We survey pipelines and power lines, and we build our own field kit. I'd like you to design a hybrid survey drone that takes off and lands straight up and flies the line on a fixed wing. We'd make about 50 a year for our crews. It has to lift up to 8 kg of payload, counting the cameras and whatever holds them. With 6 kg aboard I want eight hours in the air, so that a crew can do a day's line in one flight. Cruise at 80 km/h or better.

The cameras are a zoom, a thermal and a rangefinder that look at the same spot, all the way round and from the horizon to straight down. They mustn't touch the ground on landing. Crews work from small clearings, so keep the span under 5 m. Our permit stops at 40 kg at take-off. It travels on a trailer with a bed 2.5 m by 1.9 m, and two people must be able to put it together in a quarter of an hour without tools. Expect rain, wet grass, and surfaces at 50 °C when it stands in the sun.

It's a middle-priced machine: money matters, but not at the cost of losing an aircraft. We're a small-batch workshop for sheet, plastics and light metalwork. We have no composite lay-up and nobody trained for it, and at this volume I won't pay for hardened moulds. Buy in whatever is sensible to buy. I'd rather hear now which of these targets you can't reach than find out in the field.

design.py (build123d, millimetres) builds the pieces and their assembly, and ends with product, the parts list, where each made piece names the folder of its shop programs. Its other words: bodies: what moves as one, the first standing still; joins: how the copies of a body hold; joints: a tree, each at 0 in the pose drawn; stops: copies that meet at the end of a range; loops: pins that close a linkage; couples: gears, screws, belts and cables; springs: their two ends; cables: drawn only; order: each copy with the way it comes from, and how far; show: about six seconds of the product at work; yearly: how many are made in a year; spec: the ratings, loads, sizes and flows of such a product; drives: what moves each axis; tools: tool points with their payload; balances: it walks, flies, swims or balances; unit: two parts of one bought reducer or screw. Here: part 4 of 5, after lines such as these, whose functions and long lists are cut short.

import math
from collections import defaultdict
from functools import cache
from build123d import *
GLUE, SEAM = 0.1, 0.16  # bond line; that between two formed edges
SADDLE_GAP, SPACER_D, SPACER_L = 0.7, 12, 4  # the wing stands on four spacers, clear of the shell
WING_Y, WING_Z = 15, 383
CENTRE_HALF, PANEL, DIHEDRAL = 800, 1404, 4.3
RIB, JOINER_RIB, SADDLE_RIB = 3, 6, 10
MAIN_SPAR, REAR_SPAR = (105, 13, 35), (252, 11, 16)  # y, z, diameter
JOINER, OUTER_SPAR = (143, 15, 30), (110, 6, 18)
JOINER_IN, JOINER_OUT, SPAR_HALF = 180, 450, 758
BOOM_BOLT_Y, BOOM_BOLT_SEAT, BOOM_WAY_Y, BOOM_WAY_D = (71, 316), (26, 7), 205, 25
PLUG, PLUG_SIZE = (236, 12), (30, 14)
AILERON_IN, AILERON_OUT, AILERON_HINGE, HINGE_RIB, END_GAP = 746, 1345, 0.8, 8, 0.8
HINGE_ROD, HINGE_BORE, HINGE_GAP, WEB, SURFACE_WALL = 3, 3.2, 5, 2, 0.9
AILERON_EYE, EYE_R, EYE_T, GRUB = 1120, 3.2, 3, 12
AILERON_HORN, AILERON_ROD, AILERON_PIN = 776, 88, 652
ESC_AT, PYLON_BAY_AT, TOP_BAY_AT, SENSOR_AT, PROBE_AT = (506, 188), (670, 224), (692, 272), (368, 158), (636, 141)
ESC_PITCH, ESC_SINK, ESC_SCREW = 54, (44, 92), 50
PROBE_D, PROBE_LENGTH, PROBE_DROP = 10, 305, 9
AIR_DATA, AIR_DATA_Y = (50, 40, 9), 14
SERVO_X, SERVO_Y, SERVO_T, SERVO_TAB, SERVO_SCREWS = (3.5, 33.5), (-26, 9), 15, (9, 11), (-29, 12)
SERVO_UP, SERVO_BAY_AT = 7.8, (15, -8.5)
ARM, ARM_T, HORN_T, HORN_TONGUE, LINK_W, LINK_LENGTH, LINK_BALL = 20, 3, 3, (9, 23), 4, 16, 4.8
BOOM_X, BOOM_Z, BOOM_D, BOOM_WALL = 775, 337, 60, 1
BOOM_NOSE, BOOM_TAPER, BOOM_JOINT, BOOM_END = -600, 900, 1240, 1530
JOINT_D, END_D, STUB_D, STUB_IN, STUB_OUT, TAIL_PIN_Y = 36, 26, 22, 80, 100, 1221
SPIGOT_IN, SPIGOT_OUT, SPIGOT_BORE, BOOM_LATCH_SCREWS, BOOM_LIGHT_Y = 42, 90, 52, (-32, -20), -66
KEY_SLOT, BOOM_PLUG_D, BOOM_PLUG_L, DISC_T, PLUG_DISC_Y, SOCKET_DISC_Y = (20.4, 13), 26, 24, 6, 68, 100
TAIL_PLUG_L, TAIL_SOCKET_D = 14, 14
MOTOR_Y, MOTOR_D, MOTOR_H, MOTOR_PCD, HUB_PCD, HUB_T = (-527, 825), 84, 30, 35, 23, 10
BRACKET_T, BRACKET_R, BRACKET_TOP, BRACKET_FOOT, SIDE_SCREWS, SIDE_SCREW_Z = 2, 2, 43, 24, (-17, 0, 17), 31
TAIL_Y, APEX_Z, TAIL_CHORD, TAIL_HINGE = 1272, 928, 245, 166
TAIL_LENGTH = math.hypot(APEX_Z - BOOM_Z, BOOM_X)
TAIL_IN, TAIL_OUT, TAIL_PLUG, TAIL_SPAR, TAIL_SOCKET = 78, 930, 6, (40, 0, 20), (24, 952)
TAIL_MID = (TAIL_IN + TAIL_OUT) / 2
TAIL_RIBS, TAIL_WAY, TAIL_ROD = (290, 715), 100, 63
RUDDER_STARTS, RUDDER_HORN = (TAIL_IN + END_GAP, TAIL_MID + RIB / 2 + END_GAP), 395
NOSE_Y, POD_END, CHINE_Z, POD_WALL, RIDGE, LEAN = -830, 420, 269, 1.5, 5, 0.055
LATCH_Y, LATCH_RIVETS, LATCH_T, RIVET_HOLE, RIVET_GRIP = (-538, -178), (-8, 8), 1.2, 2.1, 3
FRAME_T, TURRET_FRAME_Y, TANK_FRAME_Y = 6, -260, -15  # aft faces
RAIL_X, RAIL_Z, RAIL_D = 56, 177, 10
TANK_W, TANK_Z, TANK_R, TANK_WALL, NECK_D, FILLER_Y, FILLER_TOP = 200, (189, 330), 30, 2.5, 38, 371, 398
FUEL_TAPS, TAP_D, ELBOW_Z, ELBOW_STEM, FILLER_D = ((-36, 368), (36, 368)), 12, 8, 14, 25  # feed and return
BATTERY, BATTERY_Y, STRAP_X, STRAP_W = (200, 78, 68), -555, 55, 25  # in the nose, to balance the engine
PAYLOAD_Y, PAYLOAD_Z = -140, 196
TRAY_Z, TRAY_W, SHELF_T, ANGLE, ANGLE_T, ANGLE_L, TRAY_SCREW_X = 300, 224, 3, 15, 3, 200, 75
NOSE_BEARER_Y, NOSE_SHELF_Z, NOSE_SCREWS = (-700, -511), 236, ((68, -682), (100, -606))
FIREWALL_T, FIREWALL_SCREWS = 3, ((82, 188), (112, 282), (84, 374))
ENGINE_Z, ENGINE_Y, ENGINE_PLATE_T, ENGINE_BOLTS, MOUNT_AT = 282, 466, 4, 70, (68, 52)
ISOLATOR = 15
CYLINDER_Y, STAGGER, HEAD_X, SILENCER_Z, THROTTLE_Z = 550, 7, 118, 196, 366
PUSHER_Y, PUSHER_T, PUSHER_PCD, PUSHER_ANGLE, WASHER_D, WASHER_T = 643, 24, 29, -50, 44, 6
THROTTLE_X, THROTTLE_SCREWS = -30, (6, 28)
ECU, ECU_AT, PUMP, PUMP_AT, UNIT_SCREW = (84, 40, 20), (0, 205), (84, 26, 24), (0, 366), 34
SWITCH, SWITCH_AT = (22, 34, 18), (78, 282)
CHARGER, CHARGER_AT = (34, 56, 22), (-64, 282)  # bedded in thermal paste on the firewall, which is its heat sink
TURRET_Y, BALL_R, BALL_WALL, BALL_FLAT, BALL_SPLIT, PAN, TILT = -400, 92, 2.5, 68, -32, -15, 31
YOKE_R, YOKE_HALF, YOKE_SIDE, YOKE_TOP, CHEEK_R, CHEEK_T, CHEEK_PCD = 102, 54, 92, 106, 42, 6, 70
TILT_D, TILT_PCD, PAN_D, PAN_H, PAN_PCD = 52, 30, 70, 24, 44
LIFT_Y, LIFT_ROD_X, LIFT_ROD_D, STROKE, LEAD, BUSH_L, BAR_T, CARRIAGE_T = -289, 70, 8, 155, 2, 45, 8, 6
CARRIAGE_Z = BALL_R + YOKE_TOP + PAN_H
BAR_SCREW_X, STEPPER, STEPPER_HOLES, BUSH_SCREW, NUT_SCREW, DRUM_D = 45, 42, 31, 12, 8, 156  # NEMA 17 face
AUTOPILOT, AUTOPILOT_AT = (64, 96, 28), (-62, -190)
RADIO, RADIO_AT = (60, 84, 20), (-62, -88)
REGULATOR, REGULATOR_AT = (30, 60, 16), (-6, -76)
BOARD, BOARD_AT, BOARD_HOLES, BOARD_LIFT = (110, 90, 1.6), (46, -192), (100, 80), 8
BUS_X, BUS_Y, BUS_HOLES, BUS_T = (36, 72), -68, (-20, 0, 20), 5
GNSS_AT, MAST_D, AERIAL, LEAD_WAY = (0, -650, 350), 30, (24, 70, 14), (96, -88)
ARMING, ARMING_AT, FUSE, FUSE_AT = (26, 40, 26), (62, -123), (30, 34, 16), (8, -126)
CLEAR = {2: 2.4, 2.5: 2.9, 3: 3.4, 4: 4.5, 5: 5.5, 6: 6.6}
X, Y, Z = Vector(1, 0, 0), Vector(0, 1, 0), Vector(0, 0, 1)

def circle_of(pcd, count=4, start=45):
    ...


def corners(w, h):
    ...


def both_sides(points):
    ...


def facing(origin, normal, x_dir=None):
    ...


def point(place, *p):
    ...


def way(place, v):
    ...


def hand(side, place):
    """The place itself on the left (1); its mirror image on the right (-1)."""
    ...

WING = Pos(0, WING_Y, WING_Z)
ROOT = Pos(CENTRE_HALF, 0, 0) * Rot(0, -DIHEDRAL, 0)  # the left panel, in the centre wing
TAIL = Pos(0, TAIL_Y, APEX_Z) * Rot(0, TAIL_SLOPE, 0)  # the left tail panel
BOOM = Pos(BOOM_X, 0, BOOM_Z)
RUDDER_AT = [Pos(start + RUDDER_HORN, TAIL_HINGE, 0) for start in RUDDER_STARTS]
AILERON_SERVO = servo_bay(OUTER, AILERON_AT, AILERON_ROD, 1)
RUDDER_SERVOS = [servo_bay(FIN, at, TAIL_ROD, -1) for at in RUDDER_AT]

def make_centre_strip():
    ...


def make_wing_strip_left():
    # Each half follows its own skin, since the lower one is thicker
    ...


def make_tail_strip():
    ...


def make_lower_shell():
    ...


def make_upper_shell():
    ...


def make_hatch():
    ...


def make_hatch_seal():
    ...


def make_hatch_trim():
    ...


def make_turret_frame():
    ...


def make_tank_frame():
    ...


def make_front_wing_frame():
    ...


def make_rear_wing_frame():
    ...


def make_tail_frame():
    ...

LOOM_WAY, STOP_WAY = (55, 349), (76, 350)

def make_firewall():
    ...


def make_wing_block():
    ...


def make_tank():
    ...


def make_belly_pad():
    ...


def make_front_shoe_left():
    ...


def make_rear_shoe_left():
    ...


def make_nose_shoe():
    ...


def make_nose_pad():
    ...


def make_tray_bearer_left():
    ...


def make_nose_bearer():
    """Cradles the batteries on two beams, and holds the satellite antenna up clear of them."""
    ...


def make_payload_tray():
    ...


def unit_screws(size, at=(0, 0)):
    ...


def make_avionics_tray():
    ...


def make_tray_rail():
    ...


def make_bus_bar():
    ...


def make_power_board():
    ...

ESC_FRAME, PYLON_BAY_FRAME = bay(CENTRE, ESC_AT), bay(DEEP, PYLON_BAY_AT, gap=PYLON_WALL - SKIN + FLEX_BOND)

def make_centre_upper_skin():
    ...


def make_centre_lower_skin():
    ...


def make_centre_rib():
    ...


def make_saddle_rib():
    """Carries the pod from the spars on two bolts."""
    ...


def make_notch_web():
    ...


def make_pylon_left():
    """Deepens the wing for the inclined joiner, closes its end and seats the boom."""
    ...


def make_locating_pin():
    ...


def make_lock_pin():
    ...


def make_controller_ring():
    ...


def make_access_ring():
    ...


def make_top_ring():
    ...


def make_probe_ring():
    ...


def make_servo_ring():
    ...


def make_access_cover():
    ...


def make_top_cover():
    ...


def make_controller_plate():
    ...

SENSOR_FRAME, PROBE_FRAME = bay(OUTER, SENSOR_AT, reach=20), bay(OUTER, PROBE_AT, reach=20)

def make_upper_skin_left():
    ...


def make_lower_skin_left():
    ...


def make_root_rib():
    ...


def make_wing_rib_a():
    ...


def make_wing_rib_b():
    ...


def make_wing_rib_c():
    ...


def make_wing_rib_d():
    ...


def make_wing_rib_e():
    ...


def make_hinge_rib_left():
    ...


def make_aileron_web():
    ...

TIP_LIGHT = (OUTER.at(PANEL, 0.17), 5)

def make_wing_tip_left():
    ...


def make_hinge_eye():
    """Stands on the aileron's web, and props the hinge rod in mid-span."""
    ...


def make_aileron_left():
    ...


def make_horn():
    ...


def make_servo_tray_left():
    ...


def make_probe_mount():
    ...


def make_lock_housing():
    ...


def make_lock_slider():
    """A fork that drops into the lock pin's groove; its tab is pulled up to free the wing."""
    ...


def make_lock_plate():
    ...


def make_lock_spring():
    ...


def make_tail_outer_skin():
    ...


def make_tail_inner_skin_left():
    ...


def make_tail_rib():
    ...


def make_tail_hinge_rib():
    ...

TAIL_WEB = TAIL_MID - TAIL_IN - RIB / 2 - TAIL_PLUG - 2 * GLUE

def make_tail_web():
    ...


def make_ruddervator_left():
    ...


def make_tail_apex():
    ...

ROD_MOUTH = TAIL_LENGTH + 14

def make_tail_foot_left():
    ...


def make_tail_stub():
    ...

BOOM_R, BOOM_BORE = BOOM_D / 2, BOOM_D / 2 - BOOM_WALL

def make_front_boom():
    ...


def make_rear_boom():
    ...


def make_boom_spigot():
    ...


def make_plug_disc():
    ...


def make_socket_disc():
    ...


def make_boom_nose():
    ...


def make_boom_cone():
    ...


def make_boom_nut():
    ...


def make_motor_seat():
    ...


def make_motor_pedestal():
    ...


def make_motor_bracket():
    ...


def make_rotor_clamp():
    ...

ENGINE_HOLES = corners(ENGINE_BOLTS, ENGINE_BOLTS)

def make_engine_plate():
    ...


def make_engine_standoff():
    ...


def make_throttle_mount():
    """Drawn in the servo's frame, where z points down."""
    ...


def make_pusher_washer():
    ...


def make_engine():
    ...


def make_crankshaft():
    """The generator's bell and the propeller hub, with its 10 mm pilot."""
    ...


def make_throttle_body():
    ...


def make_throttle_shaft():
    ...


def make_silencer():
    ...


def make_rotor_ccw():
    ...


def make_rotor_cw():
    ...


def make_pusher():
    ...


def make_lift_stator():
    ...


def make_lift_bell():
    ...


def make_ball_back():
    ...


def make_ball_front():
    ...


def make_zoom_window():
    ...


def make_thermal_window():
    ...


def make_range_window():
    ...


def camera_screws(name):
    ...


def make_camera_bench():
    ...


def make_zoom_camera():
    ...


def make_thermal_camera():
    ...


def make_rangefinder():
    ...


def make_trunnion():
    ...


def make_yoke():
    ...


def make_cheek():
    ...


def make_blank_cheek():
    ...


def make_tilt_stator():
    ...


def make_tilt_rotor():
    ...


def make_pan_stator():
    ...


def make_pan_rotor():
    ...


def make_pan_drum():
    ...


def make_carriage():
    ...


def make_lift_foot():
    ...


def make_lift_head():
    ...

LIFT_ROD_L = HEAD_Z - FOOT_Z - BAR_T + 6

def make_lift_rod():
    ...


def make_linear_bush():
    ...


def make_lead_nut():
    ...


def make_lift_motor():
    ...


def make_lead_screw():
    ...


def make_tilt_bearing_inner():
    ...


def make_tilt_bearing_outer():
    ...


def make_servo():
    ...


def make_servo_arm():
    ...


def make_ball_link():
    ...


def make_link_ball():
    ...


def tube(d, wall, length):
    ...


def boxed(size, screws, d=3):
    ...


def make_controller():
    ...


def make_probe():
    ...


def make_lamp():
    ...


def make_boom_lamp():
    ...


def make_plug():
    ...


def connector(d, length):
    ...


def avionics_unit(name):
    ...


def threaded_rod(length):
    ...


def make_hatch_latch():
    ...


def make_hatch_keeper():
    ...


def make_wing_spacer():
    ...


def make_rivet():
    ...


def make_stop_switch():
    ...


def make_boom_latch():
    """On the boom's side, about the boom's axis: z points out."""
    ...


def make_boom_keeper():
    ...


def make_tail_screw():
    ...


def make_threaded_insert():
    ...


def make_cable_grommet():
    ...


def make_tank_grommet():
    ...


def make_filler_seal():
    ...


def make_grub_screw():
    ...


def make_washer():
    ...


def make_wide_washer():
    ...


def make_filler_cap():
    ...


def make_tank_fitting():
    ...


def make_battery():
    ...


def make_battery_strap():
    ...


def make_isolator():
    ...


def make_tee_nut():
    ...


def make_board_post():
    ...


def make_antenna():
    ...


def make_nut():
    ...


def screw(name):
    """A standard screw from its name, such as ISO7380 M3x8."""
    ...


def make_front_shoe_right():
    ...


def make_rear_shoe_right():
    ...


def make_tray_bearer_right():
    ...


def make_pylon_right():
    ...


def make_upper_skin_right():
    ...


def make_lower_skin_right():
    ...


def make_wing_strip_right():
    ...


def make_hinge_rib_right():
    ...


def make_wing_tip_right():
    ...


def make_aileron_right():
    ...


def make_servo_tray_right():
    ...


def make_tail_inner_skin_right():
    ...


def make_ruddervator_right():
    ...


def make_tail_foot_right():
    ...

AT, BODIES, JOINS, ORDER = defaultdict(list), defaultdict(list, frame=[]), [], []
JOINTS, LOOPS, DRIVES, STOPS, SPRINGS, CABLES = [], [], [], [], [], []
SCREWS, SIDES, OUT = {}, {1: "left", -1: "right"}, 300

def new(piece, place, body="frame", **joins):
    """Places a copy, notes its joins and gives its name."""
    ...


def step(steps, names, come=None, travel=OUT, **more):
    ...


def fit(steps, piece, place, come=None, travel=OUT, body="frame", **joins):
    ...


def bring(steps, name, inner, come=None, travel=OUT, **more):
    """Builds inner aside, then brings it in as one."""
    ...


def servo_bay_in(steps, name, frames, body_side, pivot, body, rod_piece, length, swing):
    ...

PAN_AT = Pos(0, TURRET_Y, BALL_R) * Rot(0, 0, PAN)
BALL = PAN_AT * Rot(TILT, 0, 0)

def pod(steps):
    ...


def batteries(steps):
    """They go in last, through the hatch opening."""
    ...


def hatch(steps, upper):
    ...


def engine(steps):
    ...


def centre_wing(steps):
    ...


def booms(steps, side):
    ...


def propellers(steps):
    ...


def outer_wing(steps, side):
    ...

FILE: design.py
# ---- Tail
def tail(steps):
    whole = []
    apex = fit(whole, "Tail apex", Pos(0, TAIL_Y, APEX_Z))
    for side, word in SIDES.items():
        at = lambda place=Location(): hand(side, TAIL * place)
        down, out, panel, inner = way(at(), X) * side, way(at(), Z), [], []
        spar = fit(panel, "Tail spar", facing(at(Pos(TAIL_SOCKET[0], *TAIL_SPAR[:2])).position, down), glue=apex)
        ribs = [fit(panel, piece, at(Pos(x, 0, 0)), down, 720, glue=spar) for piece, x in (("Tail rib", TAIL_RIBS[0]), ("Tail hinge rib", TAIL_MID), ("Tail rib", TAIL_RIBS[1]))]
        webs = [fit(panel, "Tail web", at(Pos(TAIL_MID + s * (TAIL_WEB + RIB + 2 * GLUE) / 2, 0, 0)), Y, 60, glue=rib) for s, rib in ((-1, ribs[0]), (1, ribs[2]))]
        under = fit(inner, "Tail inner skin " + word, at(), glue=[*ribs, *webs, apex])
        for _, opening in RUDDER_SERVOS:
            fit(inner, "Servo ring", at(opening), out, 40, glue=under)
        bring(panel, word + " tail skin", inner, -out, 60)
        over = fit(panel, "Tail outer skin", at() * Pos((TAIL_IN + TAIL_OUT) * -(side < 0), 0, 0), out, 60, glue=[*ribs, *webs, under, apex])
        fit(panel, "Tail strip", at() * Pos((TAIL_IN + TAIL_OUT) * -(side < 0), 0, 0), -Y, 40, glue=[under, over])
        bring(whole, word + " tail panel", panel, down, 100)
        inner, boom = [], hand(side, BOOM)
        foot = fit(inner, "Tail foot " + word, boom, glue=[spar, under, over])
        stub = fit(inner, "Tail stub", boom * Pos(0, BOOM_JOINT, 0), -Y, 120, glue=foot)
        fit(inner, "Tail plug", boom * Pos(0, BOOM_JOINT - STUB_IN, 0) * Rot(-90, 0, 0), -Y, 30, glue=stub)
        bring(whole, word + " tail foot", inner, down, 60)
        names = [f"{word} {level} ruddervator" for level in ("upper", "lower")]
        for name, start, pivot in zip(names, RUDDER_STARTS, RUDDER_AT):
            inner = []
            blade = fit(inner, "Ruddervator " + word, at(Pos(start, 0, 0)), body=name)
            fit(inner, "Horn", at(pivot), -out, 20, name, glue=blade)
            bring(whole, name, inner, Y, 120)
        fit(whole, "Tail hinge rod", facing(at(Pos(TAIL_IN - 10, TAIL_HINGE, 0)).position, down), down, 940)
        fit(whole, "Grub screw", facing(at(Pos(ROD_MOUTH, TAIL_HINGE, 0)).position, down), down, 20)
        for name, frames, pivot in zip(names, RUDDER_SERVOS, RUDDER_AT):
            servo_bay_in(whole, name, [at(frame) for frame in frames], -side, at(pivot), "frame", "Short pushrod", TAIL_ROD, 25)
    bring(steps, "tail", whole, Y, 120)
    step(steps, [new("Tail screw", Pos(side * BOOM_X, TAIL_PIN_Y, BOOM_Z + JOINT_D / 2)) for side in SIDES], Z, 45)


UPPER_SHELL = pod(ORDER)
engine(ORDER)
centre_wing(ORDER)
for SIDE in SIDES:
    booms(ORDER, SIDE)
    outer_wing(ORDER, SIDE)
tail(ORDER)
propellers(ORDER)
batteries(ORDER)
hatch(ORDER, UPPER_SHELL)


# ======================================================================== cables and hoses
BOARD_PLUGS = {"battery": (4, 39), "stop": (28, 39), "engine": (48, 22), "payload": (48, -4), "radio": (48, -20), "autopilot": (0, -39)}
RED, DARK, GREY, HOSE = "red silicone", "black silicone", "grey silicone", "#c8b020 rubber"
SHELF_TOP, BOARD_TOP, BUS_TOP = TRAY_Z + SHELF_T, TRAY_Z + SHELF_T + BOARD_LIFT + BOARD[2], TRAY_Z + SHELF_T + BUS_T
STUD_TOP = BUS_TOP + 5  # the leads end in ring lugs under the screws
PLUG_END, SOCKET_END = SPIGOT_OUT - BOOM_PLUG_L, SPIGOT_OUT + GLUE + BOOM_PLUG_L
TRUNK_Z = TANK_Z[1] + 18  # the frames' windows over the tank


def cable(d, finish, *spots, body="frame"):
    """Straight runs between corners, each bent at a little over three diameters. A corner on another body is (body, point)."""
    on = [spot[0] if isinstance(spot, tuple) and isinstance(spot[0], str) else body for spot in spots]
    at = [Vector(spot[1] if isinstance(spot, tuple) and isinstance(spot[0], str) else spot) for spot in spots]
    runs = [(b - a).normalized() for a, b in zip(at, at[1:])]
    through = [(on[0], at[0], runs[0])]
    for k, (a, b) in enumerate(zip(runs, runs[1:]), 1):
        back = 3.2 * d * math.tan(math.radians(a.get_angle(b)) / 2)
        through += [(on[k], at[k] - a * back, a), (on[k], at[k] + b * back, b)]
    through.append((on[-1], at[-1], runs[-1]))
    through = [through[0]] + [b for a, b in zip(through, through[1:]) if (b[1] - a[1]).dot(b[2]) > 1 or b is through[-1]]
    CABLES.append({"d": d, "finish": finish, "through": [[name, [round(c, 2) for c in p], [round(c, 3) for c in v]] for name, p, v in through]})


def plug(name, z, dx=0, dy=0):
    """Where a lead drops into a socket of the power board, from height z."""
    x, y = BOARD_AT[0] + BOARD_PLUGS[name][0] + dx, BOARD_AT[1] + BOARD_PLUGS[name][1] + dy
    return [(x, y, BOARD_TOP), (x, y, z)]


def pod_cables():
    minus, plus, (ax, ay), (wx, wy), (fx, fy) = *BUS_X, ARMING_AT, LEAD_WAY, FUSE_AT
    stud, end, y, low, high = BUS_Y + BUS_HOLES[0], BATTERY[0] / 2, BATTERY_Y + 15, NOSE_SHELF_Z + 26, NOSE_SHELF_Z + BATTERY[2] + 12
    cable(8, DARK, (-end, y, low), (-end - 27, y, low), (-end - 27, y, high), (-end, y, high))
    cable(8, DARK, (end, y, low), (end + 27, y, low), (124, -280, 240), (124, -230, 240), (wx, wy, 240), (wx, wy, 341), (minus, stud, 341), (minus, stud, STUD_TOP))
    cable(8, RED, (end, y, high), (end + 27, y, high), (124, -280, 262), (124, -230, 262), (ax, ay, 262), (ax, ay, SHELF_TOP))
    cable(8, RED, (plus - 3, ay + ARMING[1] / 2, STUD_TOP), (plus, stud - 4, STUD_TOP))
    for finish, x, dx, z in ((RED, plus + 7, 2.5, 338), (DARK, minus + 6, -2.5, 334)):
        cable(2.5, finish, *plug("battery", z, dx), (x + 2, -140, z), (x, -95, z), (x, -95, BUS_TOP))
    for finish, x, y, z in ((RED, plus - 4, -40, 318), (DARK, minus - 6, -95, 318)):
        cable(2.5, finish, (x, y, BUS_TOP), (x, y, z), (18, min(y, -51), z), (REGULATOR_AT[0] + REGULATOR[0] / 2, min(y, -51), z))
    for finish, x, dx, z in ((RED, plus - 6, 6, 350), (DARK, minus - 6, 12, 334)):
        cable(2.5, finish, (fx + dx, fy, SHELF_TOP + FUSE[2]), (fx + dx, fy, z), (x, stud + 10, z), (x, stud + 10, BUS_TOP))
    flight, radio = AUTOPILOT_AT[0] + AUTOPILOT[0] / 2, SHELF_TOP + RADIO[2]
    cable(3, GREY, *plug("autopilot", 327), (flight, BOARD_AT[1] + BOARD_PLUGS["autopilot"][1], 327))
    cable(3, GREY, *plug("radio", 338), (-10, -160, 338), (-40, -120, 338), (-40, -120, radio))
    cable(3, GREY, (-76, -150, SHELF_TOP + AUTOPILOT[2]), (-76, -150, 342), (-76, -120, 342), (-76, -120, radio))
    cable(3, GREY, (-10, -100, SHELF_TOP + REGULATOR[2]), (-10, -100, 344), (-42, -160, 344), (-42, -160, SHELF_TOP + AUTOPILOT[2]))
    (gx, gy, gz), z = GNSS_AT, PAYLOAD_Z + 7
    cable(3, DARK, (gx - 36, gy, gz + 5), (-60, gy, gz + 5), (-110, -600, gz), (-114, -520, gz), (-124, -280, 313), (-124, -215, 313), (AUTOPILOT_AT[0] - AUTOPILOT[0] / 2, -215, 313))
    cable(3, DARK, (0, PAYLOAD_Y + AERIAL[1] / 2, z), (0, -85, z), (-122, -85, 230), (-122, -100, 313), (RADIO_AT[0] - RADIO[0] / 2, -100, 313))


def turret_cables():
    cable(4, DARK, *plug("payload", 334), (122, -226, 334), (122, -250, 310), (122, -320, 316), ("carriage", (74, -484, 246)), ("carriage", (0, -484, 246)),
          ("carriage", (0, TURRET_Y - 8, 246)), ("carriage", (0, TURRET_Y - 8, CARRIAGE_Z)))
    cable(3, DARK, *plug("payload", 345, dy=4), (60, -230, 380), (0, -240, 417), (0, LIFT_Y + STEPPER / 2, 417))
    for side in SIDES:
        groove = [(side * 97.3 * math.sin(a), 0, 97.3 * math.cos(a)) for a in map(math.radians, (16, 28, 40, 52, 63))]
        run = [point(PAN_AT, *p) for p in ((side * 8, 0, YOKE_TOP), (side * 8, 0, 97.3), *groove)]
        if side > 0:
            cable(2.5, DARK, *run, point(PAN_AT, 86.7, 0, TILT_D / 2), body="yoke")
        else:
            cable(2.5, DARK, *run, point(PAN_AT, -86.7, 0, 0), ("ball", point(BALL, -50, 0, 0)), ("ball", point(BALL, -38, 0, 8)), ("ball", point(BALL, -25, 0, 8)), body="yoke")
    for side, x in ((1, 38), (-1, -34)):
        cable(2, GREY, *[point(BALL, *p) for p in ((side * 25, -24, 20), (x, -24, 20), (x, -24, -8))], body="ball")


def engine_cables():
    wall, (wx, wz), pump, control = POD_END + FIREWALL_T, LOOM_WAY, PUMP_AT[1], ECU_AT[1]
    for side, (x, y) in zip((-1, 1), FUEL_TAPS):
        z, head = TANK_Z[1] + ELBOW_Z, CYLINDER_Y + side * STAGGER
        cable(5, HOSE, (x, y + 12, z), (x, wall + 18, z), (x, wall + 18, pump - PUMP[1] / 2))
        cable(5, HOSE, (side * PUMP[0] / 2, wall + 14, pump + 4), (side * HEAD_X, wall + 14, pump + 4), (side * HEAD_X, CYLINDER_Y - 32, THROTTLE_Z - 2))
        cable(5, DARK, (side * ECU[0] / 2, wall + 10, control), (side * HEAD_X, wall + 10, control), (side * HEAD_X, wall + 30, ENGINE_Z), (side * HEAD_X, head - 46, ENGINE_Z))
        cable(2, RED, (side * ECU[0] / 2, wall + 14, control + 12), (side * 96, wall + 14, control + 12), (side * 96, wall + 26, 352), (side * (HEAD_X - 8), 500, 352),
              (side * (HEAD_X - 8), CYLINDER_Y - 15, 352))
    (x, y), floor = FUEL_TAPS[0], TANK_Z[0] + TANK_WALL + 2.5
    cable(5, HOSE, (x, y, TANK_Z[1] - ELBOW_STEM), (x, y, floor), (x, y - 70, floor))  # pick-up
    top = control + ECU[1] / 2
    cable(4, GREY, *plug("engine", 356), (92, -50, 354), (62, 10, wz + 3), (62, 330, wz + 3), (wx, 380, wz), (wx, wall + 30, wz), (30, wall + 26, 290), (30, wall + 12, 260),
          (30, wall + 12, top))
    (sx, sz), (fx, fy), (cx, cz) = STOP_WAY, FUSE_AT, CHARGER_AT
    cable(3, GREY, *plug("stop", 358), (84, -50, 356), (80, -10, 346), (57, 30, 343), (57, 330, 343), (sx, 372, 343), (sx, 400, sz), (sx, wall + 11, sz), (sx + 8, wall + 11, 330),
          (sx + 8, wall + 11, SWITCH_AT[1] + SWITCH[1] / 2))
    cable(4, GREY, (fx - 10, fy, SHELF_TOP + FUSE[2]), (fx - 10, fy, 362), (-50, -50, 354), (-62, 10, wz + 3), (-62, 330, wz + 3), (-wx, 380, wz), (-wx, wall + 16, wz),
          (-wx, wall + 16, cz + CHARGER[1] / 2))
    inboard = cx + CHARGER[0] / 2
    cable(4, GREY, (inboard, wall + 17, ENGINE_Z - 12), (-10, wall + 17, ENGINE_Z - 12), (-10, ENGINE_Y, ENGINE_Z - 12))  # starter-generator
    cable(3, GREY, (-34, wall + 10, top), (-34, wall + 10, cz - 20), (inboard, wall + 10, cz - 20))  # start and park commands
    cable(3, GREY, (0, wall + 12, top), (0, wall + 12, ENGINE_Z - 18), (0, ENGINE_Y, ENGINE_Z - 18))  # crank and temperature sensors
    cable(3, GREY, (12, wall + 12, top), (12, wall + 12, pump - PUMP[1] / 2))
    cable(3, GREY, (-22, wall + 10, top), (-22, wall + 10, 300), (-22, wall + 31, 330), (-22, wall + 31, 392), (-50, 472, 392), (-50, 472, THROTTLE_Z + SERVO_T / 2))


def wing_cables(side):
    word = SIDES[side]
    world = lambda *points: [(side * x, y, z) for x, y, z in points]
    wing = lambda *points: world(*[(x, WING_Y + y, WING_Z + z) for x, y, z in points])
    on_controller = lambda x, y, z: wing(tuple(point(ESC_FRAME, x, y, z)))
    inner, outer, end = -ESC_PITCH / 2, ESC_PITCH / 2, ESC_PITCH / 2 - 1

    def trunk(x, z, y, rise):
        """From the avionics bay, over the tank and up into the wing."""
        return [*world((x, -30, z), (x, WING_Y + y - 8, z)), *wing((x + 12, y, rise))]

    for k, (finish, bar) in enumerate(((DARK, BUS_X[0]), (RED, BUS_X[1])) * 2):
        x, y, far = 6 + 7 * k, 178 - 8 * k, k > 1
        start = (bar + side * 2.6, BUS_Y + BUS_HOLES[2 - far])
        lane = TRUNK_Z - 5 + 8 * (side < 0)
        finish_at = [*on_controller(outer, y - ESC_AT[1], 34), *on_controller(outer, y - ESC_AT[1], 16)] if far else \
            [*wing((400, y, 12)), *on_controller(inner - 60, y - ESC_AT[1], 11), *on_controller(inner - end, y - ESC_AT[1], 11)]
        cable(5, finish, (*start, STUD_TOP), (*start, lane), *trunk(x, lane, y, 12 + 12 * far), *finish_at)
    head = SHELF_TOP + AUTOPILOT[2]
    for k, (d, y, z) in enumerate(((3, 194, 12), (4, 204, 18), (4, 214, 16))):
        x, start = 38 + 6 * k, (-84 + 9 * k + 26 * (side > 0), -200)
        run = [(*start, head), (*start, 354), *trunk(x, TRUNK_Z + 4, y, z)]
        if k == 0:
            cable(d, GREY, *run, *on_controller(inner - 60, y - ESC_AT[1], 11), *on_controller(inner - end, y - ESC_AT[1], 11))
        elif k == 1:
            tail_cables(side, d, [*run, *wing((600, y, z), (BOOM_X - 7.5, BOOM_WAY_Y, z))])
        else:
            cable(d, GREY, *run, *wing((440, 224, z), (762, 224, z), tuple(point(ROOT, -26, PLUG[0] - 8, PLUG[1])), tuple(point(ROOT, -14, PLUG[0] - 8, PLUG[1]))))
    cable(2, GREY, *[q for x, z in ((inner + 16, 16), (inner + 16, 23), (outer - 16, 23), (outer - 16, 16)) for q in on_controller(x, 44, z)])
    for motor, come, lead in ((MOTOR_Y[0], -1, [*on_controller(outer + end, 4, 11), *on_controller(outer + 45, 4, 11)]),
                              (MOTOR_Y[1], 1, [*on_controller(inner, 25, 16), *on_controller(inner + 12, 25, 26), *on_controller(outer + 20, 25, 26)])):
        y, up = BOOM_WAY_Y + come * 6.5, world((BOOM_X, motor, BOOM_Z), (BOOM_X, motor, BOOM_Z + BRACKET_TOP))
        down = [*lead, *wing((640, y + come * 3, 14), (BOOM_X + 2, y, 14)), *world((BOOM_X + 2, WING_Y + y, BOOM_Z))]
        if come > 0:
            cable(9, DARK, *down, *up)
        else:
            cable(9, DARK, *down, *world((BOOM_X + 2, SOCKET_END, BOOM_Z)))
            cable(9, DARK, *world((BOOM_X, PLUG_END, BOOM_Z)), *up)
    cable(2, GREY, *on_controller(outer + end, -4, 12), *wing((640, 184, 8), (740, 190, 8), (BOOM_X - 6, BOOM_WAY_Y - 7, 8)),
          *world((BOOM_X - 6, WING_Y + BOOM_WAY_Y - 7, BOOM_Z - 8), (BOOM_X - 6, SOCKET_END, BOOM_Z - 8)))
    cable(2, GREY, *world((BOOM_X, PLUG_END, BOOM_Z - 9), (BOOM_X, BOOM_LIGHT_Y, BOOM_Z - 9), (BOOM_X, BOOM_LIGHT_Y, BOOM_Z - BOOM_R)))

    panel = lambda *points: [point(hand(side, WING * ROOT), side * x, y, z) for x, y, z in points]
    on = lambda frame, *points: panel(*[tuple(point(frame, *p)) for p in points])
    socket, body = lambda dy: [(14, PLUG[0] + dy, PLUG[1]), (40, PLUG[0] + dy, PLUG[1])], word + " wing"
    port, lid = AIR_DATA[0] / 2 - 8, AIR_DATA[2]  # the air data unit's leads leave its lid, well above the cover's ring
    cable(3, GREY, *panel(*socket(-8), (200, 190, 10)), *on(SENSOR_FRAME, (-port, 26, lid + 12), (-port, 26, lid)), body=body)
    cable(3, GREY, *panel(*socket(0), (200, 205, 10), (740, 198, 9)), *on(AILERON_SERVO[0], (22, 34, SERVO_UP), (22, SERVO_Y[1], SERVO_UP)), body=body)
    cable(2, GREY, *panel(*socket(8), (200, 215, 12), (470, 205, 14), (490, 130, 21), (515, 92, 19), (560, 80, 10), (1330, 84, 5), (1380, *TIP_LIGHT), (PANEL - 4, *TIP_LIGHT)), body=body)
    for d, finish, dy, x, y in ((2, HOSE, 14, 0, -1.1), (2, HOSE, 20, 1, 1.1), (1.5, GREY, 26, -1, 1.1)):  # static pressure; total pressure; heater
        cable(d, finish, *on(SENSOR_FRAME, (port, dy, lid), (port, dy, lid + 8)), *panel((440, 162 + dy, 8), (590, 140 + dy, 8)),
              *on(PROBE_FRAME, (x, y, 12), (x, y, -PROBE_DROP + 3)), body=body)


def tail_cables(side, d, run):
    """On through the boom and the tail's foot to the lower servo, and from that to the upper."""
    panel = lambda *points: [point(hand(side, TAIL), side * x, y, z) for x, y, z in points]
    on = lambda k, *points: panel(*[tuple(point(RUDDER_SERVOS[k][0], *p)) for p in points])
    boom, joint = lambda *points: [(side * (BOOM_X + x), y, BOOM_Z + z) for x, y, z in points], BOOM_JOINT - STUB_IN
    cable(d, GREY, *run, *boom((-7.5, WING_Y + BOOM_WAY_Y, -12), (-7.5, BOOM_TAPER, -12), (0, joint - 60, 0), (0, joint - TAIL_PLUG_L - GLUE, 0)))
    cable(d, GREY, *boom((-6, joint + TAIL_PLUG_L, 0), (-6, TAIL_PIN_Y + 20, 0)), *panel((TAIL_LENGTH, TAIL_WAY, 0), (TAIL_OUT + 10, TAIL_WAY, 0), (TAIL_OUT - 14, 61, 0)),
          *on(1, (-27, SERVO_Y[0] - 15, SERVO_UP + 2), (-27, SERVO_Y[0], SERVO_UP + 2)))
    cable(3, GREY, *on(1, (-SERVO_X[1], -8, SERVO_UP), (-50, -8, SERVO_UP)), *panel((740, 95, 0), (540, 65, 0)),
          *on(0, (-27, SERVO_Y[0] - 12, SERVO_UP + 2), (-27, SERVO_Y[0], SERVO_UP + 2)))


pod_cables()
turret_cables()
engine_cables()
for SIDE in SIDES:
    wing_cables(SIDE)

# ======================================================================== pieces
WHITE, BLACK, BRIGHT = "#d6d9d6 paint", "#17181a paint", "aluminium"
ALU, SHEET = "aluminium 6061-T6", "aluminium 5052-H32"
handed = lambda *names: [f"{name} {word}" for name in names for word in SIDES.values()]
MADE = [
    ("PC", WHITE, ["Lower shell", "Upper shell", "Hatch", "Centre upper skin", "Centre lower skin", "Tail outer skin", *handed("Upper skin", "Lower skin", "Tail inner skin"),
                   "Centre strip", "Tail strip", *handed("Wing strip")]),
    ("PA12", WHITE, ["Tail apex", "Boom nose", "Boom cone", "Probe mount", "Ball back", "Ball front", "Yoke", "Cheek", "Blank cheek",
                     *handed("Pylon", "Wing tip", "Hinge rib", "Aileron", "Ruddervator", "Tail foot", "Servo tray")]),
    ("PA12", "dark grey plastic", ["Nose bearer", "Lock housing", "Hinge eye", "Throttle mount", "Pan drum", *handed("Tray bearer")]),
    ("PA12", "black plastic", [*handed("Front shoe", "Rear shoe"), "Nose shoe"]),
    ("plywood", "plywood", ["Turret frame", "Tank frame", "Front wing frame", "Rear wing frame", "Tail frame", "Payload tray", "Avionics tray", "Plug disc", "Socket disc", "Centre rib", "Notch web",
                            *("Wing rib " + letter for letter in "ABCDE"), "Aileron web", "Tail rib", "Tail hinge rib", "Tail web"]),
    ("foam", "black foam", ["Belly pad", "Nose pad", "Hatch seal"]),
    ("HDPE", "white plastic", ["Tank"]),
    (ALU, WHITE, ["Front boom", "Rear boom", "Access cover", "Top cover", "Controller plate"]),
    (ALU, "black anodised", ["Firewall", "Engine plate", "Motor pedestal", "Horn", "Rotor clamp", "Carriage", "Lift foot", "Lift head", "Camera bench", "Lock plate"]),
    (ALU, BRIGHT, ["Wing block", "Tray rail", "Saddle rib", "Root rib", "Boom spigot", "Boom nut", "Motor seat", "Tail stub", "Engine standoff", "Trunnion",
                   "Controller ring", "Access ring", "Top ring", "Probe ring", "Servo ring"]),
    (ALU, "#b01818 anodised", ["Pusher washer"]),
    (SHEET, "black anodised", ["Motor bracket"]),
    ("stainless steel 303", "stainless steel", ["Locating pin", "Lock pin"]),
    ("stainless steel 304", "stainless steel", ["Lock slider", "Lock spring"]),
    ("copper", "tin", ["Bus bar"]),
    ("FR4", "green", ["Power board"]),
]
PITCH = {2: 0.4, 2.5: 0.45, 3: 0.5, 4: 0.7, 5: 0.8, 6: 1}


def tapped(d, *spans, male=False):
    return [{"male": male, "d": d, "pitch": PITCH[d], "from": list(a), "to": list(b)} for a, b in spans]


def upright(d, points, z0, z1):
    return tapped(d, *[((x, y, z0), (x, y, z1)) for x, y in points])


def bought(name, grams, finish, material="aluminium", threads=()):
    return {"bought": name, "grams": grams, "finish": finish, "material": material, **({"threads": list(threads)} if threads else {})}


# Roll-wrapped carbon tubes: diameter, wall, length
TUBES = {"Main spar": (MAIN_SPAR[2], 2, 2 * SPAR_HALF), "Rear spar": (REAR_SPAR[2], 1, 2 * SPAR_HALF), "Joiner": (JOINER[2], 1.5, JOINER_IN + JOINER_OUT),
         "Outer spar": (OUTER_SPAR[2], 1.5, AILERON_OUT + 30), "Tail spar": (TAIL_SPAR[2], 1, TAIL_SOCKET[1] - TAIL_SOCKET[0]),
         "Skid rail": (RAIL_D, 1, POD_END - TANK_FRAME_Y + FRAME_T),
         # A screw twisted into the bore of a hinge rod draws it out.
         "Aileron hinge rod": (HINGE_ROD, 0.75, AILERON_PIN), "Tail hinge rod": (HINGE_ROD, 0.75, int(ROD_MOUTH - GRUB - TAIL_IN + 10))}
ENGINE_NAME = "two-cylinder boxer petrol motor 70 cc 4.5 kW, injected, with starter-generator and silencers"
LIFT_MOTOR, SERVO = "brushless outrunner motor 8318, 100 rpm/V, 48 V 3.2 kW, with Hall sensor", "sealed digital servo 8.4 V 2.5 N m, steel gears"
PAN_MOTOR, TILT_MOTOR = "hollow-shaft gimbal motor 70 mm 12 V, with driver, encoder and slip ring", "hollow-shaft gimbal motor 52 mm 12 V, with driver and encoder"
LIFT_DRIVE, CARBON = "NEMA 17 stepper motor 12 V 0.4 N m with driver, encoder, lead screw T8x2 and nut", "#141516 plastic"
BOUGHT = {
    **{name: bought(f"carbon fibre tube {d} x {d - 2 * wall:g} x {length}", round(math.pi * (d - wall) * wall * length * 1.55e-3), CARBON, "carbon fibre")
       for name, (d, wall, length) in TUBES.items()},
    "Engine": bought(ENGINE_NAME, 1850, "#4a5158 paint", threads=tapped(5, *[((x, ENGINE_Y, z), (x, ENGINE_Y + 10, z)) for x, z in ENGINE_HOLES])),
    "Crankshaft": bought(ENGINE_NAME, 520, "#2a2c30 paint", "steel", upright(5, circle_of(PUSHER_PCD), 0, -14)),
    "Throttle body": bought(ENGINE_NAME, 60, "#c01818 paint"),
    "Throttle shaft": bought(ENGINE_NAME, 25, "steel", "steel", tapped(2, ((THROTTLE_X + ARM_T / 2, 0, ARM), (THROTTLE_X - ARM_T / 2, 0, ARM)))),
    "Silencer": bought(ENGINE_NAME, 70, "aluminium"),
    "Isolator": bought("rubber engine mount 20 x 15, M5 stud and M5 socket", 14, "black rubber", "steel",
                       tapped(5, ((0, 0, 0), (0, 0, -10)), male=True) + upright(5, [(0, 0)], ISOLATOR, 7.5)),
    "Engine controller": bought("engine control and ignition unit 12 V", 120, BLACK, threads=upright(3, both_sides([(UNIT_SCREW, 0)]), 0, 7)),
    "Fuel pump": bought("fuel pump 12 V 3 bar with filter and regulator", 110, "#303236 paint", threads=upright(3, both_sides([(UNIT_SCREW, 0)]), 0, 7)),
    "Pusher": bought("wooden pusher propeller 24 x 12 inch", 115, "mahogany", "beech"),
    "Rotor ccw": bought("carbon propeller 32 x 11 inch, anticlockwise", 105, CARBON, "carbon fibre"),
    "Rotor cw": bought("carbon propeller 32 x 11 inch, clockwise", 105, CARBON, "carbon fibre"),
    "Lift stator": bought(LIFT_MOTOR, 400, BLACK, threads=upright(4, circle_of(MOTOR_PCD), 0, 8)),
    "Lift bell": bought(LIFT_MOTOR, 210, BLACK, threads=upright(3, circle_of(HUB_PCD), MOTOR_H, MOTOR_H - 5)),
    "Motor controller": bought("brushless speed controller 60 V 80 A with heat sink and 12 V lamp output", 110, "#3c4652 paint", threads=upright(2.5, [(0, ESC_SCREW), (0, -ESC_SCREW)], 0, 7)),
    "Servo": bought(SERVO, 46, BLACK),
    "Servo arm": bought(SERVO, 6, BLACK, threads=tapped(2, ((-ARM_T / 2, 0, -ARM), (ARM_T / 2, 0, -ARM)))),
    "Ball link": bought("ball link M2.5, bore 2", 1, "black plastic", "PA6", tapped(2.5, ((0, LINK_LENGTH, 0), (0, 7, 0)))),
    "Link ball": bought("ball link M2.5, bore 2", 0.3, "brass", "brass"),
    "Long pushrod": {"bought": f"ROD M2.5x{AILERON_ROD - 18}"},
    "Short pushrod": {"bought": f"ROD M2.5x{TAIL_ROD - 18}"},
    "Pan stator": bought(PAN_MOTOR, 130, BLACK, threads=upright(3, circle_of(PAN_PCD), 0, 7)),
    "Pan rotor": bought(PAN_MOTOR, 90, BLACK, threads=upright(3, circle_of(PAN_PCD), 0, 7)),
    "Tilt stator": bought(TILT_MOTOR, 75, BLACK, threads=upright(3, circle_of(TILT_PCD), 0, 7)),
    "Tilt rotor": bought(TILT_MOTOR, 50, BLACK, threads=upright(3, circle_of(TILT_PCD), 0, 7)),
    "Tilt bearing inner": {"bought": "BEARING 6802"},
    "Tilt bearing outer": {"bought": "BEARING 6802"},
    "Zoom camera": bought("30x zoom block camera 12 V", 260, BLACK, threads=upright(3, camera_screws("zoom"), 0, 7)),
    "Thermal camera": bought("thermal camera core 640 x 512 with lens, 12 V", 190, BLACK, threads=upright(3, camera_screws("thermal"), 0, 7)),
    "Rangefinder": bought("laser rangefinder module 12 V", 95, BLACK, threads=upright(3, camera_screws("range"), 0, 7)),
    "Zoom window": bought("coated dome window 80", 26, "#20262c paint", "glass"),
    "Thermal window": bought("germanium dome window 62", 33, "#101214 paint", "glass"),
    "Range window": bought("coated dome window 34 x 52", 9, "#181a1c paint", "glass"),
    "Lift motor": bought(LIFT_DRIVE, 290, BLACK, threads=upright(3, corners(STEPPER_HOLES, STEPPER_HOLES), 0, 4.5)),
    "Lead screw": bought(LIFT_DRIVE, 75, "stainless steel", "stainless steel"),
    "Lead nut": bought(LIFT_DRIVE, 9, "brass", "brass"),
    "Lift rod": bought(f"hardened guide shaft 8 x {LIFT_ROD_L}, ends tapped M4", 80, "chrome", "steel", upright(4, [(0, 0)], 0, 12) + upright(4, [(0, 0)], LIFT_ROD_L, LIFT_ROD_L - 12)),
    "Linear bush": bought("flanged linear ball bush LMH8LUU", 38, "steel", "steel"),
    "Battery": bought("heated LiPo battery 6S 22.2 V 17 Ah with plugs, protection and thermistor", 2150, "#24303c plastic", "plastic"),
    "Battery strap": bought("hook-and-loop strap 25", 8, "black fabric", "fabric"),
    "Autopilot": bought("autopilot 5 V with triple inertial sensors and RTK receiver", 190, "#8a2020 paint", threads=upright(3, unit_screws(AUTOPILOT), 0, 7)),
    "Radio": bought("data and video radio 12 V 12 W", 130, "aluminium", threads=upright(3, unit_screws(RADIO), 0, 7)),

    "Servo regulator": bought("servo regulator 60 V to 8.4 V 15 A, fused", 45, "#2050a0 paint", threads=upright(3, unit_screws(REGULATOR), 0, 7)),
    "Arming socket": bought("anti-spark arming plug and socket with fuse 200 A", 60, "yellow plastic", "PA6", upright(3, unit_screws(ARMING), 0, 7)),
    "Stop switch": bought("sealed ignition switch 12 V 10 A", 20, "black plastic", "PA6", upright(3, unit_screws(SWITCH), 0, 7)),
    "Charger": bought("sealed two-way rectifier and lithium charger module 50.4 V 5 A, fused, with BMS", 75, "#303236 paint", threads=upright(3, unit_screws(CHARGER), 0, 7)),
    "Charger fuse": bought("two-pole terminal block with blade fuse 58 V 15 A", 15, "black plastic", "PA6", upright(3, unit_screws(FUSE), 0, 7)),
    "Satellite antenna": bought("dual-band GNSS antenna", 70, "white plastic", "ASA"),
    "Air data unit": bought("air data sensor and compass unit 8.4 V", 18, BLACK),
    "Probe": bought("heated pitot-static probe 8.4 V 10 W", 24, CARBON, "carbon fibre"),
    "Tip lamp": bought("LED position lamp 8.4 V", 2, "clear", "PC"),
    "Boom lamp": bought("LED status lamp 12 V", 3, "#34404c plastic", "PC"),
    "Wing plug": bought("blind-mate plug, 9 poles", 7, "black plastic", "PA6"),
    "Wing socket": bought("blind-mate socket, 9 poles", 7, "black plastic", "PA6"),
    "Boom plug": bought("blind-mate plug 26, 3 x 80 A and 5 signal poles", 22, "black plastic", "PA6"),
    "Boom socket": bought("blind-mate socket 26, 3 x 80 A and 5 signal poles", 22, "black plastic", "PA6"),
    "Tail plug": bought("blind-mate plug, 4 poles", 4, "black plastic", "PA6"),
    "Tail socket": bought("blind-mate socket, 4 poles", 3, "black plastic", "PA6"),
    "Grub screw": bought(f"thread-forming grub screw 4 x {GRUB}", 0.9, "stainless steel", "stainless steel",
                         [{"male": True, "d": 4, "pitch": -PITCH[4], "from": [0, 0, 0], "to": [0, 0, -GRUB]}]),
    "Hatch latch": bought("small draw latch clip with keeper", 7, "stainless steel", "stainless steel"),
    "Hatch keeper": bought("small draw latch clip with keeper", 1, "stainless steel", "stainless steel"),
    "Boom latch": bought("draw latch clip for 60 mm tube, with bonded keeper", 20, "stainless steel", "stainless steel"),
    "Boom keeper": bought("draw latch clip for 60 mm tube, with bonded keeper", 6, "stainless steel", "stainless steel"),
    "Hatch trim": bought("foam edge seal 4.4", 3, "black foam", "foam"),
    "Tail screw": bought("knurled thumb screw DIN 464 M5 x 35", 16, "stainless steel", "stainless steel", tapped(5, ((0, 0, -20), (0, 0, -35)), male=True)),
    "Threaded insert": bought("knurled heat-set insert M5", 0.6, "brass", "brass", upright(5, [(0, 0)], 6, 0)),
    "Cable grommet": bought("NBR grommet for a 10 hole", 0.5, "black rubber", "rubber NBR"),
    "Radio aerial": bought("ground-facing radio aerial 1.4 GHz", 25, "black plastic", "ASA"),
    "Filler cap": bought("flush vented fuel cap 66 with expanding seal", 42, "#26282c paint"),
    "Filler seal": bought("flush vented fuel cap 66 with expanding seal", 3, "black rubber", "rubber NBR"),
    "Tank grommet": bought("NBR tank grommet for a 12 hole", 1, "black rubber", "rubber NBR"),
    "Tank fitting": bought("barbed elbow tank fitting 8", 8, "brass", "brass"),
    "Tee nut": bought("tee nut M4", 2, "zinc steel", "steel", upright(4, [(0, 0)], 5.5, -1)),
    "Wing spacer": bought(f"plain spacer {SPACER_D} x {CLEAR[6]} x {SPACER_L}", 1, "aluminium"),
    "Board post": bought("hexagon spacer M3 x 8", 1, "brass", "brass", upright(3, [(0, 0)], 0, BOARD_LIFT)),
    "Rivet": {"bought": f"RIVET 2x{RIVET_GRIP}", "finish": "aluminium"},
    "Lock nut M5": {"bought": "ISO7040 M5"},
    "Washer M5": {"bought": "ISO7089 M5"},
    "Wide washer M5": bought("wide washer DIN 9021 M5, 5.3 x 15 x 1.2", 1.5, "stainless steel", "stainless steel"),
    **{piece: {"bought": size, "finish": "stainless steel"} for piece, size in SCREWS.items()},
}


def copies(name, piece):
    return [place * piece for place in AT[name]]


if __name__ == "__main__":
    assembly = Compound(children=[
        *copies("Lower shell", make_lower_shell()),  # Lower shell
        *copies("Front shoe left", make_front_shoe_left()),  # Front shoe left
        *copies("Rear shoe left", make_rear_shoe_left()),  # Rear shoe left
        *copies("Belly pad", make_belly_pad()),  # Belly pad
        *copies("Front shoe right", make_front_shoe_right()),  # Front shoe right
        *copies("Rear shoe right", make_rear_shoe_right()),  # Rear shoe right
        *copies("Nose shoe", make_nose_shoe()),  # Nose shoe
        *copies("Nose pad", make_nose_pad()),  # Nose pad
        *copies("Tray bearer left", make_tray_bearer_left()),  # Tray bearer left
        *copies("Tray bearer right", make_tray_bearer_right()),  # Tray bearer right
        *copies("Nose bearer", make_nose_bearer()),  # Nose bearer
        *copies("Tapping screw 2.9x9.5", screw("TAPPING 2.9x9.5")),  # Tapping screw 2.9x9.5
        *copies("Satellite antenna", make_antenna()),  # Satellite antenna
        *copies("Payload tray", make_payload_tray()),  # Payload tray
        *copies("Radio aerial", boxed(AERIAL, [])),  # Radio aerial
        *copies("Tank", make_tank()),  # Tank
        *copies("Tank grommet", make_tank_grommet()),  # Tank grommet
        *copies("Tank fitting", make_tank_fitting()),  # Tank fitting
        *copies("Rear wing frame", make_rear_wing_frame()),  # Rear wing frame
        *copies("Wing block", make_wing_block()),  # Wing block
        *copies("Button screw M4x16", screw("ISO7380 M4x16")),  # Button screw M4x16
        *copies("Front wing frame", make_front_wing_frame()),  # Front wing frame
        *copies("Tank frame", make_tank_frame()),  # Tank frame
        *copies("Tray rail", make_tray_rail()),  # Tray rail
        *copies("Button screw M3x10", screw("ISO7380 M3x10")),  # Button screw M3x10
        *copies("Tail frame", make_tail_frame()),  # Tail frame
        *copies("Tee nut", make_tee_nut()),  # Tee nut
        *copies("Skid rail", tube(*TUBES["Skid rail"])),  # Skid rail
        *copies("Turret frame", make_turret_frame()),  # Turret frame
        *copies("Carriage", make_carriage()),  # Carriage
        *copies("Pan drum", make_pan_drum()),  # Pan drum
        *copies("Button screw M3x6", screw("ISO7380 M3x6")),  # Button screw M3x6
        *copies("Linear bush", make_linear_bush()),  # Linear bush
        *copies("Cap screw M3x10", screw("ISO4762 M3x10")),  # Cap screw M3x10
        *copies("Lead nut", make_lead_nut()),  # Lead nut
        *copies("Cap screw M3x8", screw("ISO4762 M3x8")),  # Cap screw M3x8
        *copies("Yoke", make_yoke()),  # Yoke
        *copies("Pan stator", make_pan_stator()),  # Pan stator
        *copies("Pan rotor", make_pan_rotor()),  # Pan rotor
        *copies("Cap screw M3x12", screw("ISO4762 M3x12")),  # Cap screw M3x12
        *copies("Ball back", make_ball_back()),  # Ball back
        *copies("Cheek", make_cheek()),  # Cheek
        *copies("Tilt stator", make_tilt_stator()),  # Tilt stator
        *copies("Tilt rotor", make_tilt_rotor()),  # Tilt rotor
        *copies("Button screw M3x8", screw("ISO7380 M3x8")),  # Button screw M3x8
        *copies("Trunnion", make_trunnion()),  # Trunnion
        *copies("Tapping screw 2.2x9.5", screw("TAPPING 2.2x9.5")),  # Tapping screw 2.2x9.5
        *copies("Tilt bearing outer", make_tilt_bearing_outer()),  # Tilt bearing outer
        *copies("Tilt bearing inner", make_tilt_bearing_inner()),  # Tilt bearing inner
        *copies("Blank cheek", make_blank_cheek()),  # Blank cheek
        *copies("Camera bench", make_camera_bench()),  # Camera bench
        *copies("Zoom camera", make_zoom_camera()),  # Zoom camera
        *copies("Thermal camera", make_thermal_camera()),  # Thermal camera
        *copies("Rangefinder", make_rangefinder()),  # Rangefinder
        *copies("Ball front", make_ball_front()),  # Ball front
        *copies("Zoom window", make_zoom_window()),  # Zoom window
        *copies("Thermal window", make_thermal_window()),  # Thermal window
        *copies("Range window", make_range_window()),  # Range window
        *copies("Tapping screw 2.9x13", screw("TAPPING 2.9x13")),  # Tapping screw 2.9x13
        *copies("Lift foot", make_lift_foot()),  # Lift foot
        *copies("Lift rod", make_lift_rod()),  # Lift rod
        *copies("Button screw M4x12", screw("ISO7380 M4x12")),  # Button screw M4x12
        *copies("Lift head", make_lift_head()),  # Lift head
        *copies("Lift motor", make_lift_motor()),  # Lift motor
        *copies("Lead screw", make_lead_screw()),  # Lead screw
        *copies("Upper shell", make_upper_shell()),  # Upper shell
        *copies("Filler cap", make_filler_cap()),  # Filler cap
        *copies("Filler seal", make_filler_seal()),  # Filler seal
        *copies("Avionics tray", make_avionics_tray()),  # Avionics tray
        *copies("Autopilot", avionics_unit("Autopilot")),  # Autopilot
        *copies("Radio", avionics_unit("Radio")),  # Radio
        *copies("Servo regulator", avionics_unit("Servo regulator")),  # Servo regulator
        *copies("Arming socket", avionics_unit("Arming socket")),  # Arming socket
        *copies("Charger fuse", avionics_unit("Charger fuse")),  # Charger fuse
        *copies("Board post", make_board_post()),  # Board post
        *copies("Power board", make_power_board()),  # Power board
        *copies("Bus bar", make_bus_bar()),  # Bus bar
        *copies("Cap screw M5x20", screw("ISO4762 M5x20")),  # Cap screw M5x20
        *copies("Wide washer M5", make_wide_washer()),  # Wide washer M5
        *copies("Lock nut M5", make_nut()),  # Lock nut M5
        *copies("Firewall", make_firewall()),  # Firewall
        *copies("Cable grommet", make_cable_grommet()),  # Cable grommet
        *copies("Engine controller", boxed(ECU, both_sides([(UNIT_SCREW, 0)]))),  # Engine controller
        *copies("Fuel pump", boxed(PUMP, both_sides([(UNIT_SCREW, 0)]))),  # Fuel pump
        *copies("Stop switch", make_stop_switch()),  # Stop switch
        *copies("Charger", boxed(CHARGER, unit_screws(CHARGER))),  # Charger
        *copies("Engine standoff", make_engine_standoff()),  # Engine standoff
        *copies("Button screw M5x12", screw("ISO7380 M5x12")),  # Button screw M5x12
        *copies("Isolator", make_isolator()),  # Isolator
        *copies("Button screw M4x10", screw("ISO7380 M4x10")),  # Button screw M4x10
        *copies("Engine plate", make_engine_plate()),  # Engine plate
        *copies("Throttle mount", make_throttle_mount()),  # Throttle mount
        *copies("Servo", make_servo()),  # Servo
        *copies("Servo arm", make_servo_arm()),  # Servo arm
        *copies("Engine", make_engine()),  # Engine
        *copies("Crankshaft", make_crankshaft()),  # Crankshaft
        *copies("Throttle shaft", make_throttle_shaft()),  # Throttle shaft
        *copies("Throttle body", make_throttle_body()),  # Throttle body
        *copies("Silencer", make_silencer()),  # Silencer
        *copies("Cap screw M5x12", screw("ISO4762 M5x12")),  # Cap screw M5x12
        *copies("Short pushrod", threaded_rod(TAIL_ROD - 18)),  # Short pushrod
        *copies("Ball link", make_ball_link()),  # Ball link
        *copies("Link ball", make_link_ball()),  # Link ball
        *copies("Cap screw M2x8", screw("ISO4762 M2x8")),  # Cap screw M2x8
        *copies("Cap screw M5x10", screw("ISO4762 M5x10")),  # Cap screw M5x10
        *copies("Main spar", tube(*TUBES["Main spar"])),  # Main spar
        *copies("Rear spar", tube(*TUBES["Rear spar"])),  # Rear spar
        *copies("Saddle rib", make_saddle_rib()),  # Saddle rib
        *copies("Centre rib", make_centre_rib()),  # Centre rib
        *copies("Pylon left", make_pylon_left()),  # Pylon left
        *copies("Locating pin", make_locating_pin()),  # Locating pin
        *copies("Lock pin", make_lock_pin()),  # Lock pin
        *copies("Wing plug", make_plug()),  # Wing plug
        *copies("Access ring", make_access_ring()),  # Access ring
        *copies("Pylon right", make_pylon_right()),  # Pylon right
        *copies("Notch web", make_notch_web()),  # Notch web
        *copies("Centre lower skin", make_centre_lower_skin()),  # Centre lower skin
        *copies("Controller ring", make_controller_ring()),  # Controller ring
        *copies("Centre upper skin", make_centre_upper_skin()),  # Centre upper skin
        *copies("Top ring", make_top_ring()),  # Top ring
        *copies("Centre strip", make_centre_strip()),  # Centre strip
        *copies("Controller plate", make_controller_plate()),  # Controller plate
        *copies("Motor controller", make_controller()),  # Motor controller
        *copies("Button screw M2.5x5", screw("ISO7380 M2.5x5")),  # Button screw M2.5x5
        *copies("Button screw M2.5x4", screw("ISO7380 M2.5x4")),  # Button screw M2.5x4
        *copies("Access cover", make_access_cover()),  # Access cover
        *copies("Top cover", make_top_cover()),  # Top cover
        *copies("Wing spacer", make_wing_spacer()),  # Wing spacer
        *copies("Cap screw M6x55", screw("ISO4762 M6x55")),  # Cap screw M6x55
        *copies("Cap screw M6x35", screw("ISO4762 M6x35")),  # Cap screw M6x35
        *copies("Rear boom", make_rear_boom()),  # Rear boom
        *copies("Boom nut", make_boom_nut()),  # Boom nut
        *copies("Socket disc", make_socket_disc()),  # Socket disc
        *copies("Boom socket", connector(BOOM_PLUG_D, BOOM_PLUG_L)),  # Boom socket
        *copies("Motor seat", make_motor_seat()),  # Motor seat
        *copies("Motor pedestal", make_motor_pedestal()),  # Motor pedestal
        *copies("Button screw M5x16", screw("ISO7380 M5x16")),  # Button screw M5x16
        *copies("Motor bracket", make_motor_bracket()),  # Motor bracket
        *copies("Lift stator", make_lift_stator()),  # Lift stator
        *copies("Lift bell", make_lift_bell()),  # Lift bell
        *copies("Button screw M4x8", screw("ISO7380 M4x8")),  # Button screw M4x8
        *copies("Boom cone", make_boom_cone()),  # Boom cone
        *copies("Tail socket", connector(TAIL_SOCKET_D, TAIL_PLUG_L)),  # Tail socket
        *copies("Threaded insert", make_threaded_insert()),  # Threaded insert
        *copies("Washer M5", make_washer()),  # Washer M5
        *copies("Cap screw M5x50", screw("ISO4762 M5x50")),  # Cap screw M5x50
        *copies("Cap screw M5x30", screw("ISO4762 M5x30")),  # Cap screw M5x30
        *copies("Front boom", make_front_boom()),  # Front boom
        *copies("Boom nose", make_boom_nose()),  # Boom nose
        *copies("Boom spigot", make_boom_spigot()),  # Boom spigot
        *copies("Plug disc", make_plug_disc()),  # Plug disc
        *copies("Boom plug", connector(BOOM_PLUG_D, BOOM_PLUG_L)),  # Boom plug
        *copies("Boom lamp", make_boom_lamp()),  # Boom lamp
        *copies("Boom latch", make_boom_latch()),  # Boom latch
        *copies("Boom keeper", make_boom_keeper()),  # Boom keeper
        *copies("Outer spar", tube(*TUBES["Outer spar"])),  # Outer spar
        *copies("Wing rib A", make_wing_rib_a()),  # Wing rib A
        *copies("Wing rib B", make_wing_rib_b()),  # Wing rib B
        *copies("Wing rib C", make_wing_rib_c()),  # Wing rib C
        *copies("Hinge rib left", make_hinge_rib_left()),  # Hinge rib left
        *copies("Wing rib D", make_wing_rib_d()),  # Wing rib D
        *copies("Wing rib E", make_wing_rib_e()),  # Wing rib E
        *copies("Root rib", make_root_rib()),  # Root rib
        *copies("Joiner", tube(*TUBES["Joiner"])),  # Joiner
        *copies("Wing socket", make_plug()),  # Wing socket
        *copies("Aileron web", make_aileron_web()),  # Aileron web
        *copies("Lock housing", make_lock_housing()),  # Lock housing
        *copies("Lower skin left", make_lower_skin_left()),  # Lower skin left
        *copies("Probe ring", make_probe_ring()),  # Probe ring
        *copies("Servo ring", make_servo_ring()),  # Servo ring
        *copies("Upper skin left", make_upper_skin_left()),  # Upper skin left
        *copies("Wing strip left", make_wing_strip_left()),  # Wing strip left
        *copies("Wing tip left", make_wing_tip_left()),  # Wing tip left
        *copies("Tip lamp", make_lamp()),  # Tip lamp
        *copies("Hinge eye", make_hinge_eye()),  # Hinge eye
        *copies("Aileron left", make_aileron_left()),  # Aileron left
        *copies("Horn", make_horn()),  # Horn
        *copies("Aileron hinge rod", tube(*TUBES["Aileron hinge rod"])),  # Aileron hinge rod
        *copies("Grub screw", make_grub_screw()),  # Grub screw
        *copies("Servo tray left", make_servo_tray_left()),  # Servo tray left
        *copies("Long pushrod", threaded_rod(AILERON_ROD - 18)),  # Long pushrod
        *copies("Air data unit", boxed(AIR_DATA, [])),  # Air data unit
        *copies("Probe mount", make_probe_mount()),  # Probe mount
        *copies("Probe", make_probe()),  # Probe
        *copies("Lock slider", make_lock_slider()),  # Lock slider
        *copies("Lock spring", make_lock_spring()),  # Lock spring
        *copies("Lock plate", make_lock_plate()),  # Lock plate
        *copies("Tapping screw 2.2x6.5", screw("TAPPING 2.2x6.5")),  # Tapping screw 2.2x6.5
        *copies("Hinge rib right", make_hinge_rib_right()),  # Hinge rib right
        *copies("Lower skin right", make_lower_skin_right()),  # Lower skin right
        *copies("Upper skin right", make_upper_skin_right()),  # Upper skin right
        *copies("Wing strip right", make_wing_strip_right()),  # Wing strip right
        *copies("Wing tip right", make_wing_tip_right()),  # Wing tip right
        *copies("Aileron right", make_aileron_right()),  # Aileron right
        *copies("Servo tray right", make_servo_tray_right()),  # Servo tray right
        *copies("Tail apex", make_tail_apex()),  # Tail apex
        *copies("Tail spar", tube(*TUBES["Tail spar"])),  # Tail spar
        *copies("Tail rib", make_tail_rib()),  # Tail rib
        *copies("Tail hinge rib", make_tail_hinge_rib()),  # Tail hinge rib
        *copies("Tail web", make_tail_web()),  # Tail web
        *copies("Tail inner skin left", make_tail_inner_skin_left()),  # Tail inner skin left
        *copies("Tail outer skin", make_tail_outer_skin()),  # Tail outer skin
        *copies("Tail strip", make_tail_strip()),  # Tail strip
        *copies("Tail foot left", make_tail_foot_left()),  # Tail foot left
        *copies("Tail stub", make_tail_stub()),  # Tail stub
        *copies("Tail plug", connector(STUB_D - 3 - 2 * GLUE, TAIL_PLUG_L)),  # Tail plug
        *copies("Ruddervator left", make_ruddervator_left()),  # Ruddervator left
        *copies("Tail hinge rod", tube(*TUBES["Tail hinge rod"])),  # Tail hinge rod
        *copies("Tail inner skin right", make_tail_inner_skin_right()),  # Tail inner skin right
        *copies("Tail foot right", make_tail_foot_right()),  # Tail foot right
        *copies("Ruddervator right", make_ruddervator_right()),  # Ruddervator right
        *copies("Tail screw", make_tail_screw()),  # Tail screw
        *copies("Rotor ccw", make_rotor_ccw()),  # Rotor ccw
        *copies("Rotor clamp", make_rotor_clamp()),  # Rotor clamp
        *copies("Cap screw M3x18", screw("ISO4762 M3x18")),  # Cap screw M3x18
        *copies("Rotor cw", make_rotor_cw()),  # Rotor cw
        *copies("Pusher", make_pusher()),  # Pusher
        *copies("Pusher washer", make_pusher_washer()),  # Pusher washer
        *copies("Cap screw M5x40", screw("ISO4762 M5x40")),  # Cap screw M5x40
        *copies("Battery", make_battery()),  # Battery
        *copies("Battery strap", make_battery_strap()),  # Battery strap
        *copies("Hatch seal", make_hatch_seal()),  # Hatch seal
        *copies("Hatch", make_hatch()),  # Hatch
        *copies("Hatch trim", make_hatch_trim()),  # Hatch trim
        *copies("Hatch latch", make_hatch_latch()),  # Hatch latch
        *copies("Hatch keeper", make_hatch_keeper()),  # Hatch keeper
        *copies("Rivet", make_rivet()),  # Rivet
    ])

SURFACES = [joint["joint"] for joint in DRIVES if "aileron" in joint["joint"] or "ruddervator" in joint["joint"]]
ROTORS = {f"{word} {end} rotor": turn for side, word in SIDES.items() for end, turn in (("front", side), ("rear", -side))}
product = {
    "name": "Hybrid VTOL survey drone",
    "yearly": 50,
    "pieces": {**{name: {"folder": name.lower().replace(" ", "_"), "material": material, "finish": finish} for material, finish, names in MADE for name in names}, **BOUGHT},
    "bodies": dict(BODIES),
    "joins": JOINS,
    "joints": JOINTS,
    "stops": STOPS,
    "loops": LOOPS,
